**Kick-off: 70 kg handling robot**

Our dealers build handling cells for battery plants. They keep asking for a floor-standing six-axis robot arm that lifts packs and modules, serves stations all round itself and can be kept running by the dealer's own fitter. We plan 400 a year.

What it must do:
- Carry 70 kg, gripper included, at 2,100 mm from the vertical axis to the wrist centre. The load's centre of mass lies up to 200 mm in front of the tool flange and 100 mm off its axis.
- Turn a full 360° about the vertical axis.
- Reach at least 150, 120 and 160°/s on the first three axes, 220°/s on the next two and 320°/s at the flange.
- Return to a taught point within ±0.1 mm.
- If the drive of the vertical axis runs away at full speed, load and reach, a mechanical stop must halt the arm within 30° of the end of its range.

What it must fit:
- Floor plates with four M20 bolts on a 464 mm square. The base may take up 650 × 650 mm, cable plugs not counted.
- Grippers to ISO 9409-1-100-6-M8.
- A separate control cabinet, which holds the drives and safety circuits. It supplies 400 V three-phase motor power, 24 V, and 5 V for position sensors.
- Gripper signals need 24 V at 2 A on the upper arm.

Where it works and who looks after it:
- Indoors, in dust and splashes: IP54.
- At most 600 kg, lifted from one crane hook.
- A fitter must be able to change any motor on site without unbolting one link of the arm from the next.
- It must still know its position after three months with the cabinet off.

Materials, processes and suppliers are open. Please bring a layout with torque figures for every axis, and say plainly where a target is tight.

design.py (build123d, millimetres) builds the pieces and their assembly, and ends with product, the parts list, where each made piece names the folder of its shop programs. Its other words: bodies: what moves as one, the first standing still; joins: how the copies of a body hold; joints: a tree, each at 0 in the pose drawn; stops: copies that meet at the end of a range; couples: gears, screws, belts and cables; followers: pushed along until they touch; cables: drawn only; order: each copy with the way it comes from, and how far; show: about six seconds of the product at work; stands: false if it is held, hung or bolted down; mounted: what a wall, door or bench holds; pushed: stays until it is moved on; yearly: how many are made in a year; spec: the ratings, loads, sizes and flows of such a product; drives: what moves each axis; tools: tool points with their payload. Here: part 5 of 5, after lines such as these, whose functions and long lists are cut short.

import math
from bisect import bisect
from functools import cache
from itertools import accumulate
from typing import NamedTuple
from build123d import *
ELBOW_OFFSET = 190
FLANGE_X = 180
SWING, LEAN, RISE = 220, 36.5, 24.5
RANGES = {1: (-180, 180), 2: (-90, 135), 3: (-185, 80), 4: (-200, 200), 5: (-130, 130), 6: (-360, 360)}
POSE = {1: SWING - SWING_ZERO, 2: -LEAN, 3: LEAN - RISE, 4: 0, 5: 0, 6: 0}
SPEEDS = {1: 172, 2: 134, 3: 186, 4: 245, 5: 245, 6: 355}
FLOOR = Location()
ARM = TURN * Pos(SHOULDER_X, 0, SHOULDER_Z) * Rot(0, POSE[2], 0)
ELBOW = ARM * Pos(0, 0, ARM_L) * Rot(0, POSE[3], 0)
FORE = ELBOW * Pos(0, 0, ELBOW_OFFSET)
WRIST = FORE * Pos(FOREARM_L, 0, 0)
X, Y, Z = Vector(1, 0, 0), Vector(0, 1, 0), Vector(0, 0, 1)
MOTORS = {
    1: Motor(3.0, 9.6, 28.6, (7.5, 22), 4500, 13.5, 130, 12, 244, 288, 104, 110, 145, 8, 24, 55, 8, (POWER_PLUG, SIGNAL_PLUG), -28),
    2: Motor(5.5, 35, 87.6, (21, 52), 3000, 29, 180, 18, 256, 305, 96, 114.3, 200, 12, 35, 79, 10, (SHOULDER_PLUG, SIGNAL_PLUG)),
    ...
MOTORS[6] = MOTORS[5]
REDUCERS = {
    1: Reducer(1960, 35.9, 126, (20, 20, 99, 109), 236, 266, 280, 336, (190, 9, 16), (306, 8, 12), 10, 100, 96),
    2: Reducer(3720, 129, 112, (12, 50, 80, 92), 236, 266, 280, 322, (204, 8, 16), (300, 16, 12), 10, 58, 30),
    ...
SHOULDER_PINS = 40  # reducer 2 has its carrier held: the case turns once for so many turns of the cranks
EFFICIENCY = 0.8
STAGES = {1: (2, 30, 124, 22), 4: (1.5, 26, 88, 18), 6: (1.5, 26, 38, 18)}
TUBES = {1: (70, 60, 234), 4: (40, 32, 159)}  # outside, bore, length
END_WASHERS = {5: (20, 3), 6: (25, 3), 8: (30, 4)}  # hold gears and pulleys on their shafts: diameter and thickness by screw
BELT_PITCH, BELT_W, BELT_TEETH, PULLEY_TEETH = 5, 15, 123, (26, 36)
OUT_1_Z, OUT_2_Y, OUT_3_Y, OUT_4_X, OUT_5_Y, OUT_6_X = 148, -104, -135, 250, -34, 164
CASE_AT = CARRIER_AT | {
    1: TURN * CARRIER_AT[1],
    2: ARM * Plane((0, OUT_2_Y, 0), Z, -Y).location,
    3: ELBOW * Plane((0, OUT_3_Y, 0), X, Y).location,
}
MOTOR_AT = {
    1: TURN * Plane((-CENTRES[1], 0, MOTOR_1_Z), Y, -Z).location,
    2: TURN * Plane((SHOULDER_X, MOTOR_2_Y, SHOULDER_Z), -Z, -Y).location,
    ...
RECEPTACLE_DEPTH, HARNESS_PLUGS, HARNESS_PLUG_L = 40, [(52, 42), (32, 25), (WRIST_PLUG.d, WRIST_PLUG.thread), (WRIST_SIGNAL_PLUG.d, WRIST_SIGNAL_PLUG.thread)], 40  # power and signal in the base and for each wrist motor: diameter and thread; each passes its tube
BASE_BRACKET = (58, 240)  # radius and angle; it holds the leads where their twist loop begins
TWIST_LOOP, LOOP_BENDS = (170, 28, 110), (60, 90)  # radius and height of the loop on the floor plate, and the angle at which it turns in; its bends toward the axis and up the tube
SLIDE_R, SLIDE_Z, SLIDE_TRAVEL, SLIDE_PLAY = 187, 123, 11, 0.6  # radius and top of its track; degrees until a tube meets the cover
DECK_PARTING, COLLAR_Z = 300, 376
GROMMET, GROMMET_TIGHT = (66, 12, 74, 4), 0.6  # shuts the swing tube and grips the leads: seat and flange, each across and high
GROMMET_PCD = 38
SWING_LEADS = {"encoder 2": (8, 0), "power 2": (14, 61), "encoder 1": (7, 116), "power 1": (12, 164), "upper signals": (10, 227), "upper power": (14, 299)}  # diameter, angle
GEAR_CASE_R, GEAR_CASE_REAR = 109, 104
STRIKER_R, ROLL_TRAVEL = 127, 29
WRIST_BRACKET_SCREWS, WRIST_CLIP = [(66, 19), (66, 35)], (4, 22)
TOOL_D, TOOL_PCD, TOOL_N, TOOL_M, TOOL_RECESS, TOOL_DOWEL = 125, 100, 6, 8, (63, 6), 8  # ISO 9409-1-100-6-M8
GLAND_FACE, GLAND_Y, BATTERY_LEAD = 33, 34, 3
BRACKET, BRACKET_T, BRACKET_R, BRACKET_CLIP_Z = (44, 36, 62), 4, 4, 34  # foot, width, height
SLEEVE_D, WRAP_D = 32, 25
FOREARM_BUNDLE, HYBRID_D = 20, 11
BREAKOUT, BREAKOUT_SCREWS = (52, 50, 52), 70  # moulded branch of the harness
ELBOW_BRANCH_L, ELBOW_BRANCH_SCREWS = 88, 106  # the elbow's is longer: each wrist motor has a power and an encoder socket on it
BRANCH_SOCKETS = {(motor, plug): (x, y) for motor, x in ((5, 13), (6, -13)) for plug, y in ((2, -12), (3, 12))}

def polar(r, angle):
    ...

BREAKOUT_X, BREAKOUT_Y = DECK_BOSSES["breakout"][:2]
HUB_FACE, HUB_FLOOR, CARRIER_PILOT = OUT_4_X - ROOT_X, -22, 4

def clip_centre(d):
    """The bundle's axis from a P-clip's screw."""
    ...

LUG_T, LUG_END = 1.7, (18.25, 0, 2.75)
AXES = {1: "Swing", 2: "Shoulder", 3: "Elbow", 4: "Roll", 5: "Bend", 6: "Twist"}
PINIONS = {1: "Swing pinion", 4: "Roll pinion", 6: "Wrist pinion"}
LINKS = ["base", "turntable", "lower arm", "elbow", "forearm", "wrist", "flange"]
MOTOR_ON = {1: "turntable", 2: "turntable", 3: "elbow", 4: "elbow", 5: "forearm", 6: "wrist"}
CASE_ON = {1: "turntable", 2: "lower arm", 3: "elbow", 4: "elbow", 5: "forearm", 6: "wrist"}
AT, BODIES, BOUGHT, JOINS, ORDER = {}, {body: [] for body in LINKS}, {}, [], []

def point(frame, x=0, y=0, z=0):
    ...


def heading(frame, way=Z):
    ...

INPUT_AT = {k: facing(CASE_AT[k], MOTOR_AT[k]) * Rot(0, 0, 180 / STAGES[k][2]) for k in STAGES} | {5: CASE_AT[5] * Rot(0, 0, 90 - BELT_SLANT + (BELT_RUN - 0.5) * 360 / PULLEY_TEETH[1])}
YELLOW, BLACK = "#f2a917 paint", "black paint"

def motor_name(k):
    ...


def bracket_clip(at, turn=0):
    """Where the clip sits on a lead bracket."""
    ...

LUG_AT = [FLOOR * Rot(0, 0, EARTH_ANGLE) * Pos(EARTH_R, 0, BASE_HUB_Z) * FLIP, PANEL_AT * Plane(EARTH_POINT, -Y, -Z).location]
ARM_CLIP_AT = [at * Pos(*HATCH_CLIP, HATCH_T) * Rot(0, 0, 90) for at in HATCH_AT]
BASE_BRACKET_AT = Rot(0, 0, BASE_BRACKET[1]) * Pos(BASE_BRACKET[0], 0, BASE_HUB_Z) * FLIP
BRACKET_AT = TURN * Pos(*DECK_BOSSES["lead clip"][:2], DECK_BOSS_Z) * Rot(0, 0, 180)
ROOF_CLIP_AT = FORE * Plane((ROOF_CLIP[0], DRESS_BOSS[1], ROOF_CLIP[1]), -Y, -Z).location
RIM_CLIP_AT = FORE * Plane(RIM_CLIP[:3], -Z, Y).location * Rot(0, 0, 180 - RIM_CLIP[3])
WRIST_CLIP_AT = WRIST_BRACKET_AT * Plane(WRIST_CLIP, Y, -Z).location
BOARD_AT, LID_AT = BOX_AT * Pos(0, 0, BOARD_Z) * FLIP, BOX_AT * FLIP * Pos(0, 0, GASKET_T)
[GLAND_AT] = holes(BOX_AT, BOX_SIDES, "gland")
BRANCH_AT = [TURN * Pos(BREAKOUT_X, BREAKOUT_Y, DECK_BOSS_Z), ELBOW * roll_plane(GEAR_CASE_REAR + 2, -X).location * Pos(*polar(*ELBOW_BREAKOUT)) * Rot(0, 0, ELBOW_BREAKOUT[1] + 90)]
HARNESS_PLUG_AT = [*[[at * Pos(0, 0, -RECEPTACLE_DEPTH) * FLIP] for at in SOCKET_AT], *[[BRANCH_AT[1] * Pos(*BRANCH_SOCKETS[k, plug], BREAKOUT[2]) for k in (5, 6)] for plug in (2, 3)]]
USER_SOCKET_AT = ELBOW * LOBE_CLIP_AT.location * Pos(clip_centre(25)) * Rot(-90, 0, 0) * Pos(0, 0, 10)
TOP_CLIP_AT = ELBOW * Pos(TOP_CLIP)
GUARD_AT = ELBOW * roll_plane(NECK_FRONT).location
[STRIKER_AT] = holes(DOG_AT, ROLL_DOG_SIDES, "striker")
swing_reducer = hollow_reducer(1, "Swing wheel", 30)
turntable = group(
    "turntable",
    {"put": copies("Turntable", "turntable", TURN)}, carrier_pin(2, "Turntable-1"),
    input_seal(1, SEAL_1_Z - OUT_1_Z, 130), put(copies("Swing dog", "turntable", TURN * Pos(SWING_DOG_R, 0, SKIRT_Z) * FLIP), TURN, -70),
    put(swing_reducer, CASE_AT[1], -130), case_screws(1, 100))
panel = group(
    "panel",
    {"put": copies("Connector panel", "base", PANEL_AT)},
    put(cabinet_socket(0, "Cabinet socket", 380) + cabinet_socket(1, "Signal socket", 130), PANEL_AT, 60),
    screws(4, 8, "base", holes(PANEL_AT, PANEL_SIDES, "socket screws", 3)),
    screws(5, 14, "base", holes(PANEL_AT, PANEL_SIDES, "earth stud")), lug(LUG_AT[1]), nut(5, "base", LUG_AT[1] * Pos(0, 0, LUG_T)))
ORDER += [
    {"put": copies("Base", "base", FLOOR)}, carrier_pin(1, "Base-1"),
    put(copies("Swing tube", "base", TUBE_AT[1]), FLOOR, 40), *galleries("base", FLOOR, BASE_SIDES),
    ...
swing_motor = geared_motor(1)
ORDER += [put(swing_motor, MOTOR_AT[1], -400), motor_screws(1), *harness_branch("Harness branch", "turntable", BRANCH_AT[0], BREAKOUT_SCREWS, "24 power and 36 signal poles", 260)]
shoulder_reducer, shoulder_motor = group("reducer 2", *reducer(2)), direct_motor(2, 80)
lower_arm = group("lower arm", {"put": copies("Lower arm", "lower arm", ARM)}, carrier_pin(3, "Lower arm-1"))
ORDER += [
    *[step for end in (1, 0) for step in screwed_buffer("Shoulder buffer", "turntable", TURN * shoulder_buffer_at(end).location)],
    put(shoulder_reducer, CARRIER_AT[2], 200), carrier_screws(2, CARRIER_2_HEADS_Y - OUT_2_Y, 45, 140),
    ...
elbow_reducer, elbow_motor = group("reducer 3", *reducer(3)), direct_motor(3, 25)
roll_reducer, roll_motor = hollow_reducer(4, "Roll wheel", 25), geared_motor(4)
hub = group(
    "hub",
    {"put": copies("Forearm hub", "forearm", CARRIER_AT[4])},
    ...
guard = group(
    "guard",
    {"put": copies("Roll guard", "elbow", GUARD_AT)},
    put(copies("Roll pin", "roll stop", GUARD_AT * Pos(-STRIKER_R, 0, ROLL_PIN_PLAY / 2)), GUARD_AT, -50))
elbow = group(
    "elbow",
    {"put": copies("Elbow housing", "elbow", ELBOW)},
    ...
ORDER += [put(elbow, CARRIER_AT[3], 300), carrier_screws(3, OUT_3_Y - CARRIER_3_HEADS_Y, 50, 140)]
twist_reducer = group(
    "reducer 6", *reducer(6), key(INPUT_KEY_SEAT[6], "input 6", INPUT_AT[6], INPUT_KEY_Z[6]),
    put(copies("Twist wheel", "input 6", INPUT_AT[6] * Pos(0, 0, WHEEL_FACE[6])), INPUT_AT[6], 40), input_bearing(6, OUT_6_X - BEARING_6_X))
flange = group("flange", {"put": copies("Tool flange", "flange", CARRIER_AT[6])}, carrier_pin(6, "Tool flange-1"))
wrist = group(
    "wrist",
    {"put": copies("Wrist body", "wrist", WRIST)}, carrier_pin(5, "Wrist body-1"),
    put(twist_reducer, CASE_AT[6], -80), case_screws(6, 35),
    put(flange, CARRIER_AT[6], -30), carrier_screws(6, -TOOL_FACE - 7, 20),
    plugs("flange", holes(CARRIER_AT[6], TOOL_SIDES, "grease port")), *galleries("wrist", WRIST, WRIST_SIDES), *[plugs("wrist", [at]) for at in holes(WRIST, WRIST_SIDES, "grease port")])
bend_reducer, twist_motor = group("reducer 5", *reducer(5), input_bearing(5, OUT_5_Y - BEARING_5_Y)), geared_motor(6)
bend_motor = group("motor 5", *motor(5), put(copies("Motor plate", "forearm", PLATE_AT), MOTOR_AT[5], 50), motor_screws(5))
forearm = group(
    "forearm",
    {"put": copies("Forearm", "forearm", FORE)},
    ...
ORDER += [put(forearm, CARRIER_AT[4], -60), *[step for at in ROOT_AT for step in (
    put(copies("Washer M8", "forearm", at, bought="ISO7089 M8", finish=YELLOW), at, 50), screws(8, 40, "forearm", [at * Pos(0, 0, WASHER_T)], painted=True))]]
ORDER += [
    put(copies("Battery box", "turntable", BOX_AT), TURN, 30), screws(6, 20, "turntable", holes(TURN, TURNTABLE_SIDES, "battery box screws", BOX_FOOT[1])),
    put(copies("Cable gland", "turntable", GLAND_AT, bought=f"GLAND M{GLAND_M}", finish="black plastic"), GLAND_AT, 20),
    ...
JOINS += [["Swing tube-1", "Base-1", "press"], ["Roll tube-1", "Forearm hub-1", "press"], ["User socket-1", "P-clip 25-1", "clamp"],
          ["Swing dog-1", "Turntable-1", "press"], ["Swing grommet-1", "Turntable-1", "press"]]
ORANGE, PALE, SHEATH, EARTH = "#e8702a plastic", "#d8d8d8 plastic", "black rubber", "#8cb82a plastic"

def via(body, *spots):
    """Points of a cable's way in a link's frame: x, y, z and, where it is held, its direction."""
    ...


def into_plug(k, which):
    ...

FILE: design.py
def from_plug(which, x, y):
    [at] = HARNESS_PLUG_AT[which]
    return [["base", point(at, x, y, HARNESS_PLUG_L), heading(at)]]

def from_branch(end, y):
    """A lead that is moulded into the elbow's branch, at one end of its face."""
    return [["elbow", point(BRANCH_AT[1], end * (ELBOW_BRANCH_L / 2 - 10), y, BREAKOUT[2]), heading(BRANCH_AT[1])]]


def into_lug(which):
    return [["base", point(LUG_AT[which], *LUG_END), heading(LUG_AT[which], -X)]]


def through_clip(body, at, d, way):
    return [[body, point(at, *clip_centre(d)), heading(at, Y * way)]]


def twist_loop():
    """The bundle's stations from the clip in the base, round the floor plate and up to the tube: x runs along it, and y to its left."""
    (r, z, angle), (hook, rise) = TWIST_LOOP, LOOP_BENDS
    level = lambda at, course: Pos(at) * Rot(0, 0, course)
    early = math.degrees(math.asin(hook / (r - hook)))  # the hook leaves the loop so much before that angle
    hook_centre, foot = Vector(*polar(r - hook, angle - early), z), level((*polar(rise, angle), z + rise), angle + 180)
    return [level((bracket_clip(BASE_BRACKET_AT) * Pos(clip_centre(SLEEVE_D))).position, BASE_BRACKET[1] + 90),
            *[level((*polar(r, a), z), a + 90) for a in (angle - early - 40 * k for k in (3, 2, 1, 0))],
            level(hook_centre + polar(hook, angle + 45 - early / 2), angle + 135 - early / 2),
            *[foot * Rot(0, -a, 0) * Pos(0, 0, -rise) for a in (0, 45, 90)]]


def up_the_tube(name, plug, x, y):
    """From x, y on a plug in the base, through the clip, the twist loop and the swing tube, and out of the grommet."""
    d, angle = SWING_LEADS[name]
    stations, around = twist_loop(), angle + SWING - TWIST_LOOP[2] + 90
    spread = [(SLEEVE_D - d) / 2 - 0.5] * (len(stations) - 1) + [GROMMET_PCD / 2]
    return [*from_plug(plug, x, y), *[["base", point(at, 0, *polar(r, around)), heading(at, X)] for at, r in zip(stations, spread)],
            *via("turntable", *[(*polar(GROMMET_PCD / 2, angle), z, Z) for z in (COLLAR_Z - GROMMET[1], COLLAR_Z + GROMMET[3])])]


def to_the_roll_clip(k, plug, y, z):
    """From one of motor k's plugs on the elbow's branch, in a half circle to y, z in the bundle behind the roll tube."""
    a = (ELBOW.inverse() * BRANCH_AT[1] * Pos(*BRANCH_SOCKETS[k, plug], BREAKOUT[2] + HARNESS_PLUG_L)).position
    b = Vector(a.X, y, ELBOW_OFFSET + z)
    return via("elbow", (*a, -X), (*((a + b) / 2 - X * (b - a).length / 2), b - a), (*b, X))


def down_the_forearm(y, z):
    """Through the clip, the roll tube and the clip under the roof, at y, z in the bundle."""
    clamp = (FORE.inverse() * ROOF_CLIP_AT * Pos(clip_centre(FOREARM_BUNDLE))).position
    return [*via("elbow", (GEAR_CASE_REAR - BRACKET_CLIP_Z + 10, y, ELBOW_OFFSET + z, X)),
            *via("forearm", (GEAR_CASE_REAR + 6, y, z, X), (OUT_4_X - HUB_FLOOR, y, z, X), (clamp.X, clamp.Y + y, clamp.Z + z, X))]


def cable(d, finish, *stretches):
    return {"d": d, "finish": finish, "through": [spot for stretch in stretches for spot in stretch]}


def swing_lead(name, finish, plug, x, y, *stretches):
    return cable(SWING_LEADS[name][0], finish, up_the_tube(name, plug, x, y), *stretches)


WRAP_Y, WRAP_Z = tuple((WRIST.inverse() * WRIST_CLIP_AT * Pos(clip_centre(WRAP_D))).position)[1:]
IN_BUNDLE = [(4.5, -3.5), (3.5, 5), (-4.5, 0)]  # motor 5's two leads and motor 6's one
CABLES = [
    swing_lead("power 1", ORANGE, 0, 12, 4, via("turntable", (-22, 34, 446), (-30, 92, 516)), into_plug(1, 0)),
    swing_lead("encoder 1", SHEATH, 1, 6, 5, via("turntable", (-6, 52, 470), (-30, 96, 590)), into_plug(1, 1)),
    swing_lead("power 2", ORANGE, 0, -10, 6, via("turntable", (10, 34, 424), (21, 78, 440), (52, 118, 423)), into_plug(2, 0)),
    swing_lead("encoder 2", ORANGE, 1, -6, 4, via("turntable", (45, 27, 416), (70, 85, 389)), through_clip("turntable", bracket_clip(BRACKET_AT), 8, -1), via("turntable", (82, 218, 415)), into_plug(2, 1)),
    swing_lead("upper power", SHEATH, 0, 0, -12, via("turntable", (4, -37, 422), (-13, -81, 430), (-48, -130, 397), (BREAKOUT_X + BREAKOUT[0] / 2, BREAKOUT_Y - 10, 372, -X))),
    swing_lead("upper signals", SHEATH, 1, 0, -6, via("turntable", (-15, -32, 412), (-27, -67, 417), (-59, -109, 386), (BREAKOUT_X + BREAKOUT[0] / 2, BREAKOUT_Y + 10, 372, -X))),
    cable(BATTERY_LEAD, "#c8401e plastic", [["turntable", point(BOARD_AT, 0, -42, 8), heading(BOARD_AT)], ["turntable", point(GLAND_AT, z=-10), heading(GLAND_AT)], ["turntable", point(GLAND_AT, z=22), heading(GLAND_AT)]],
          via("turntable", (-108, 108, 480), (-84, 80, 560)), into_plug(1, 1)),
    cable(5, EARTH, from_plug(0, 3, 18), via("base", (-150, 50, 101)), into_lug(0)),
    cable(5, EARTH, from_plug(0, -16, -9), via("base", (-180, 8, 84), (-204, -4, 106), (-256, -4, 104)), into_lug(1)),
    cable(SLEEVE_D, PALE, via("turntable", (BREAKOUT_X, BREAKOUT_Y - BREAKOUT[1] / 2, 370, -Y), (22, -318, 373, X)), via("lower arm", (0, -314, -62), (41, -277, 157)),
          *[through_clip("lower arm", at, SLEEVE_D, -1) for at in ARM_CLIP_AT], via("lower arm", (60, -266, 716)),
          via("elbow", (160, -240, -48), (216, -230, 54), (166, -212, 170), (73, -84, 204, (-0.2, 0.9, 0.25)))),
    cable(10, ORANGE, from_branch(1, 0), via("elbow", (2, 0, 255), (36, 108, 251), (64, 162, 180), (89, 137, 131), (93, 108, 85)), into_plug(3, 0)),
    cable(7, PALE, from_branch(1, -14), via("elbow", (14, -8, 272), (70, 66, 263)), through_clip("elbow", TOP_CLIP_AT, 8, 1), via("elbow", (108, 148, 230), (44, 166, 190), (56, 152, 110)), into_plug(3, 1)),
    cable(8, ORANGE, from_branch(-1, 8), via("elbow", (-2, -66, 180), (-12, -4, 130)), into_plug(4, 0)),
    cable(7, SHEATH, from_branch(-1, -8), via("elbow", (-30, -76, 194), (-52, -10, 130)), into_plug(4, 1)),
    cable(12, "#9a9a9a plastic", from_branch(1, 14), via("elbow", (3, 30, 244), (62, 113, 234), (102, 153, 195)), [["elbow", point(USER_SOCKET_AT, z=-22), heading(USER_SOCKET_AT)]]),
    cable(8, SHEATH, to_the_roll_clip(5, 2, *IN_BUNDLE[0]), down_the_forearm(*IN_BUNDLE[0]), via("forearm", (790, 14, 53), (840, 17, 68)), into_plug(5, 0)),
    cable(7, SHEATH, to_the_roll_clip(5, 3, *IN_BUNDLE[1]), down_the_forearm(*IN_BUNDLE[1]), via("forearm", (772, 20, 56), (833, 43, 65)), into_plug(5, 1)),
    # motor 6's two tails join before the clip
    *[cable(d, SHEATH, to_the_roll_clip(6, plug, *IN_BUNDLE[2]), down_the_forearm(*IN_BUNDLE[2])[:1]) for d, plug in ((8, 2), (6, 3))],
    cable(HYBRID_D, SHEATH, down_the_forearm(*IN_BUNDLE[2]), via("forearm", (809, -5.5, 45, X)), through_clip("forearm", RIM_CLIP_AT, HYBRID_D, 1), via("forearm", (865, -5, 121), (902, -3, 148, X), (942, 0, 122)),
          via("wrist", (-82, WRAP_Y, 60), (-46, WRAP_Y, 6), (WRIST_CLIP[0], WRAP_Y, WRAP_Z + 66, X), (WRIST_CLIP[0] + 33, WRAP_Y, WRAP_Z + 33, -Z), (WRIST_CLIP[0], WRAP_Y, WRAP_Z, -X))),
    # in the wrap it parts into its two tails
    cable(8, SHEATH, via("wrist", (WRIST_CLIP[0], WRAP_Y, WRAP_Z, -X)), into_plug(6, 0)),
    cable(6, SHEATH, via("wrist", (WRIST_CLIP[0], WRAP_Y, WRAP_Z, -X), (-46, WRAP_Y, WRAP_Z + 2, -X)), into_plug(6, 1)),
    cable(WRAP_D, PALE, via("wrist", (WRIST_CLIP[0] + 22, WRAP_Y, WRAP_Z + 2, -X), (WRIST_CLIP[0], WRAP_Y, WRAP_Z, -X), (-70, WRAP_Y, WRAP_Z + 4))),
]

# ---------------------------------------------------------------- Product
MADE = {  # folder, material, finish
    "Base": ("base", "ductile iron", YELLOW),
    "Turntable": ("turntable", "ductile iron", YELLOW),
    "Lower arm": ("lower_arm", "ductile iron", YELLOW),
    "Elbow housing": ("elbow", "ductile iron", YELLOW),
    "Forearm": ("forearm", "aluminium A356", YELLOW),
    "Wrist body": ("wrist_body", "ductile iron", YELLOW),
    "Belt cover": ("belt_cover", "aluminium A356", YELLOW),
    "Forearm hub": ("forearm_hub", "steel C45", YELLOW),
    "Tool flange": ("tool_flange", "alloy steel 42CrMo4", "blackened steel"),
    "Swing pinion": ("swing_pinion", "case-hardening steel 16MnCr5", "steel"),
    "Swing wheel": ("swing_wheel", "case-hardening steel 16MnCr5", "steel"),
    "Roll pinion": ("roll_pinion", "case-hardening steel 16MnCr5", "steel"),
    "Wrist pinion": ("wrist_pinion", "case-hardening steel 16MnCr5", "steel"),
    "Roll wheel": ("roll_wheel", "case-hardening steel 16MnCr5", "steel"),
    "Twist wheel": ("twist_wheel", "case-hardening steel 16MnCr5", "steel"),
    "Swing tube": ("swing_tube", "steel C45", "blackened steel"),
    "Roll tube": ("roll_tube", "steel C45", "blackened steel"),
    "Swing bush": ("swing_bush", "rubber NBR", "black rubber"),
    "Roll bush": ("roll_bush", "rubber NBR", "black rubber"),
    "Connector panel": ("connector_panel", "mild steel S235", YELLOW),
    "Panel gasket": ("panel_gasket", "rubber NBR", "black rubber"),
    "Cover gasket": ("cover_gasket", "rubber NBR", "black rubber"),
    "Arm hatch": ("arm_hatch", "mild steel S235", YELLOW),
    "Motor plate": ("motor_plate", "mild steel S235", "blackened steel"),
    "Roll guard": ("roll_guard", "mild steel S235", "blackened steel"),
    "Roll pin": ("roll_pin", "alloy steel 42CrMo4", "blackened steel"),
    "Swing dog": ("swing_dog", "alloy steel 42CrMo4", "blackened steel"),
    "Swing slide": ("swing_slide", "alloy steel 42CrMo4", "blackened steel"),
    "Slide cover": ("slide_cover", "structural steel S355", "blackened steel"),
    "Swing buffer": ("swing_buffer", "mild steel S235", "blackened steel"),
    "Swing grommet": ("swing_grommet", "rubber NBR", "black rubber"),
    "Floor plate": ("floor_plate", "mild steel S235", YELLOW),
    "Floor gasket": ("floor_gasket", "rubber NBR", "black rubber"),
    "Wrist bracket": ("wrist_bracket", "mild steel S235", BLACK),
    "Roll dog": ("roll_dog", "steel C45", YELLOW),
    **{f"End washer M{m}": (f"end_washer_m{m}", "steel C45", "blackened steel") for m in END_WASHERS},
    "Zero mark": ("zero_mark", "stainless steel 304", "stainless steel"),
    "Shoulder buffer": ("shoulder_buffer", "rubber NBR", "black rubber"),
    "Elbow buffer": ("elbow_buffer", "rubber NBR", "black rubber"),
    "Shoulder buffer plate": ("shoulder_buffer_plate", "mild steel S235", "blackened steel"),
    "Elbow buffer plate": ("elbow_buffer_plate", "mild steel S235", "blackened steel"),
    "Battery box": ("battery_box", "aluminium A356", BLACK),
    "Battery lid": ("battery_lid", "mild steel S235", BLACK),
    "Lid gasket": ("lid_gasket", "rubber NBR", "black rubber"),
    "Lead bracket": ("lead_bracket", "mild steel S235", BLACK),
    "Battery board": ("battery_board", "FR4", "green plastic"),
}
JOINT_AT = {1: (FLOOR, Z), 2: (ARM, Y), 3: (ELBOW, Y), 4: (FORE, X), 5: (WRIST, Y), 6: (WRIST, X)}
STRIKER = next(copy for copy, at in AT.items() if at is STRIKER_AT)
FIRST_STAGE = {k: wheel_teeth / pinion_teeth for k, (_, pinion_teeth, wheel_teeth, _) in STAGES.items()} | {2: 1, 3: 1, 5: PULLEY_TEETH[1] / PULLEY_TEETH[0]}


def hinge(name, on, moves, frame, axis=Z, **more):
    return {"name": name, "type": "hinge", "on": on, "moves": moves, "at": point(frame), "axis": heading(frame, axis), **more}


def last(name, k):
    """A piece's copy that belongs to motor k or its stage."""
    return next(copy for copy in BODIES[f"rotor {k}"] + BODIES[MOTOR_ON[k]] if copy.startswith(name) and (AT[copy].position - MOTOR_AT[k].position).length < 1)


def unit_couple(follows, drive, ratio, k, *parts):
    return {"follows": follows, "drive": drive, "ratio": ratio, "between": [f"{AXES[k]} reducer {part}-1" for part in parts], "unit": True}


def drive(k):
    """At full speed the motors turn at 4,250, 2,860, 4,370, 4,490, 4,580 and 3,550 rpm."""
    gain = (REDUCERS[k].ratio - (k == 2)) * FIRST_STAGE[k] * EFFICIENCY
    return {"joint": AXES[k].lower(), "by": [last(f"{motor_name(k)} stator", k), last(f"{motor_name(k)} rotor", k)],
            "rated": int(min(MOTORS[k].torque * gain, REDUCERS[k].torque)), "peak": int(min(MOTORS[k].peak * gain, 2.5 * REDUCERS[k].torque)), "speed": SPEEDS[k], "brake": True}


product = {
    "name": "Six-axis industrial robot arm, 70 kg at 2,100 mm",
    "yearly": 400,
    "pieces": {name: {"folder": folder, "material": material, "finish": finish} for name, (folder, material, finish) in MADE.items()} | BOUGHT,
    "bodies": BODIES,
    "joins": JOINS,
    "joints": [  # each range ends at the controller's limit; axes 1 to 4 meet their stops 1 to 3 degrees beyond it
        *[hinge(AXES[k].lower(), LINKS[k - 1], LINKS[k], *JOINT_AT[k], range=[end - POSE[k] for end in RANGES[k]]) for k in AXES],
        *[hinge(f"rotor {k}", MOTOR_ON[k], f"rotor {k}", MOTOR_AT[k]) for k in AXES],
        *[hinge(f"input {k}", CASE_ON[k], f"input {k}", CASE_AT[k]) for k in INPUT_AT],
        hinge("crank 2", "turntable", "crank 2", AT["Shoulder reducer crank-1"]),
        hinge("swing stop", "base", "swing stop", Pos(0, 0, SLIDE_Z), range=[-SLIDE_TRAVEL, SLIDE_TRAVEL]),
        hinge("roll stop", "elbow", "roll stop", GUARD_AT, range=[-ROLL_TRAVEL, ROLL_TRAVEL])],
    "followers": [
        {"joint": "swing stop", "between": ["Swing slide-1", "Swing dog-1"], "pushed": True},
        {"joint": "roll stop", "between": ["Roll pin-1", STRIKER], "pushed": True}],
    "stops": [
        *[{"joint": "swing stop", "at": s * SLIDE_TRAVEL, "between": [f"Swing buffer-{n}", "Slide cover-1"]} for n, s in ((1, -1), (2, 1))],
        *[{"joint": "roll stop", "at": s * ROLL_TRAVEL, "between": ["Roll pin-1", "Roll guard-1"]} for s in (-1, 1)]],
    "couples": [
        *[unit_couple(f"input {k}", AXES[k].lower(), -REDUCERS[k].ratio, k, "centre gear" if k in TUBES else "input shaft", "crank") for k in INPUT_AT],
        unit_couple("crank 2", "shoulder", -SHOULDER_PINS, 2, "crank", "bearing") | {"between": ["Shoulder reducer crank-1", "Shoulder reducer bearing-2"]},
        unit_couple("rotor 2", "crank 2", (1 - REDUCERS[2].ratio) / SHOULDER_PINS, 2, "input gear", "crank"),
        unit_couple("rotor 3", "elbow", REDUCERS[3].ratio, 3, "input gear", "crank"),
        *[{"follows": f"rotor {k}", "drive": f"input {k}", "ratio": FIRST_STAGE[k], "between": [f"{PINIONS[k]}-1", f"{AXES[k]} wheel-1"]} for k in STAGES],
        {"follows": "rotor 5", "drive": "input 5", "between": [f"Pulley {teeth}-1" for teeth in PULLEY_TEETH], "belt": "Belt-1"}],
    "drives": [drive(k) for k in AXES],
    "tools": [{"on": "Tool flange-1", "at": point(WRIST, FLANGE_X), "payload_kg": 70}],
    "cables": CABLES,
    "order": ORDER,
    "show": [
        {"move": {"swing": 50, "shoulder": 62, "elbow": -8, "bend": 55, "twist": 90}, "seconds": 1.6},
        {"move": {"swing": 50, "shoulder": 36, "elbow": -12, "bend": 80, "twist": 90}, "seconds": 0.7},
        {"move": {"swing": 190, "shoulder": 30, "elbow": -25, "roll": 90, "bend": 60, "twist": -90}, "seconds": 1.5},
        {"move": {"swing": 190, "shoulder": 70, "elbow": -30, "roll": 0, "bend": 70, "twist": -270}, "seconds": 1},
        {"move": {"swing": 0, "shoulder": 0, "elbow": 0, "roll": 0, "bend": 0, "twist": 0}, "seconds": 1.8}],
    "stands": False,
    "mounted": ["Base-1"],
    "spec": {"grams": 522000, "mates": [["Tool flange-1", f"PCD {TOOL_PCD}"]], "volts": 400, "ip": 54},
}
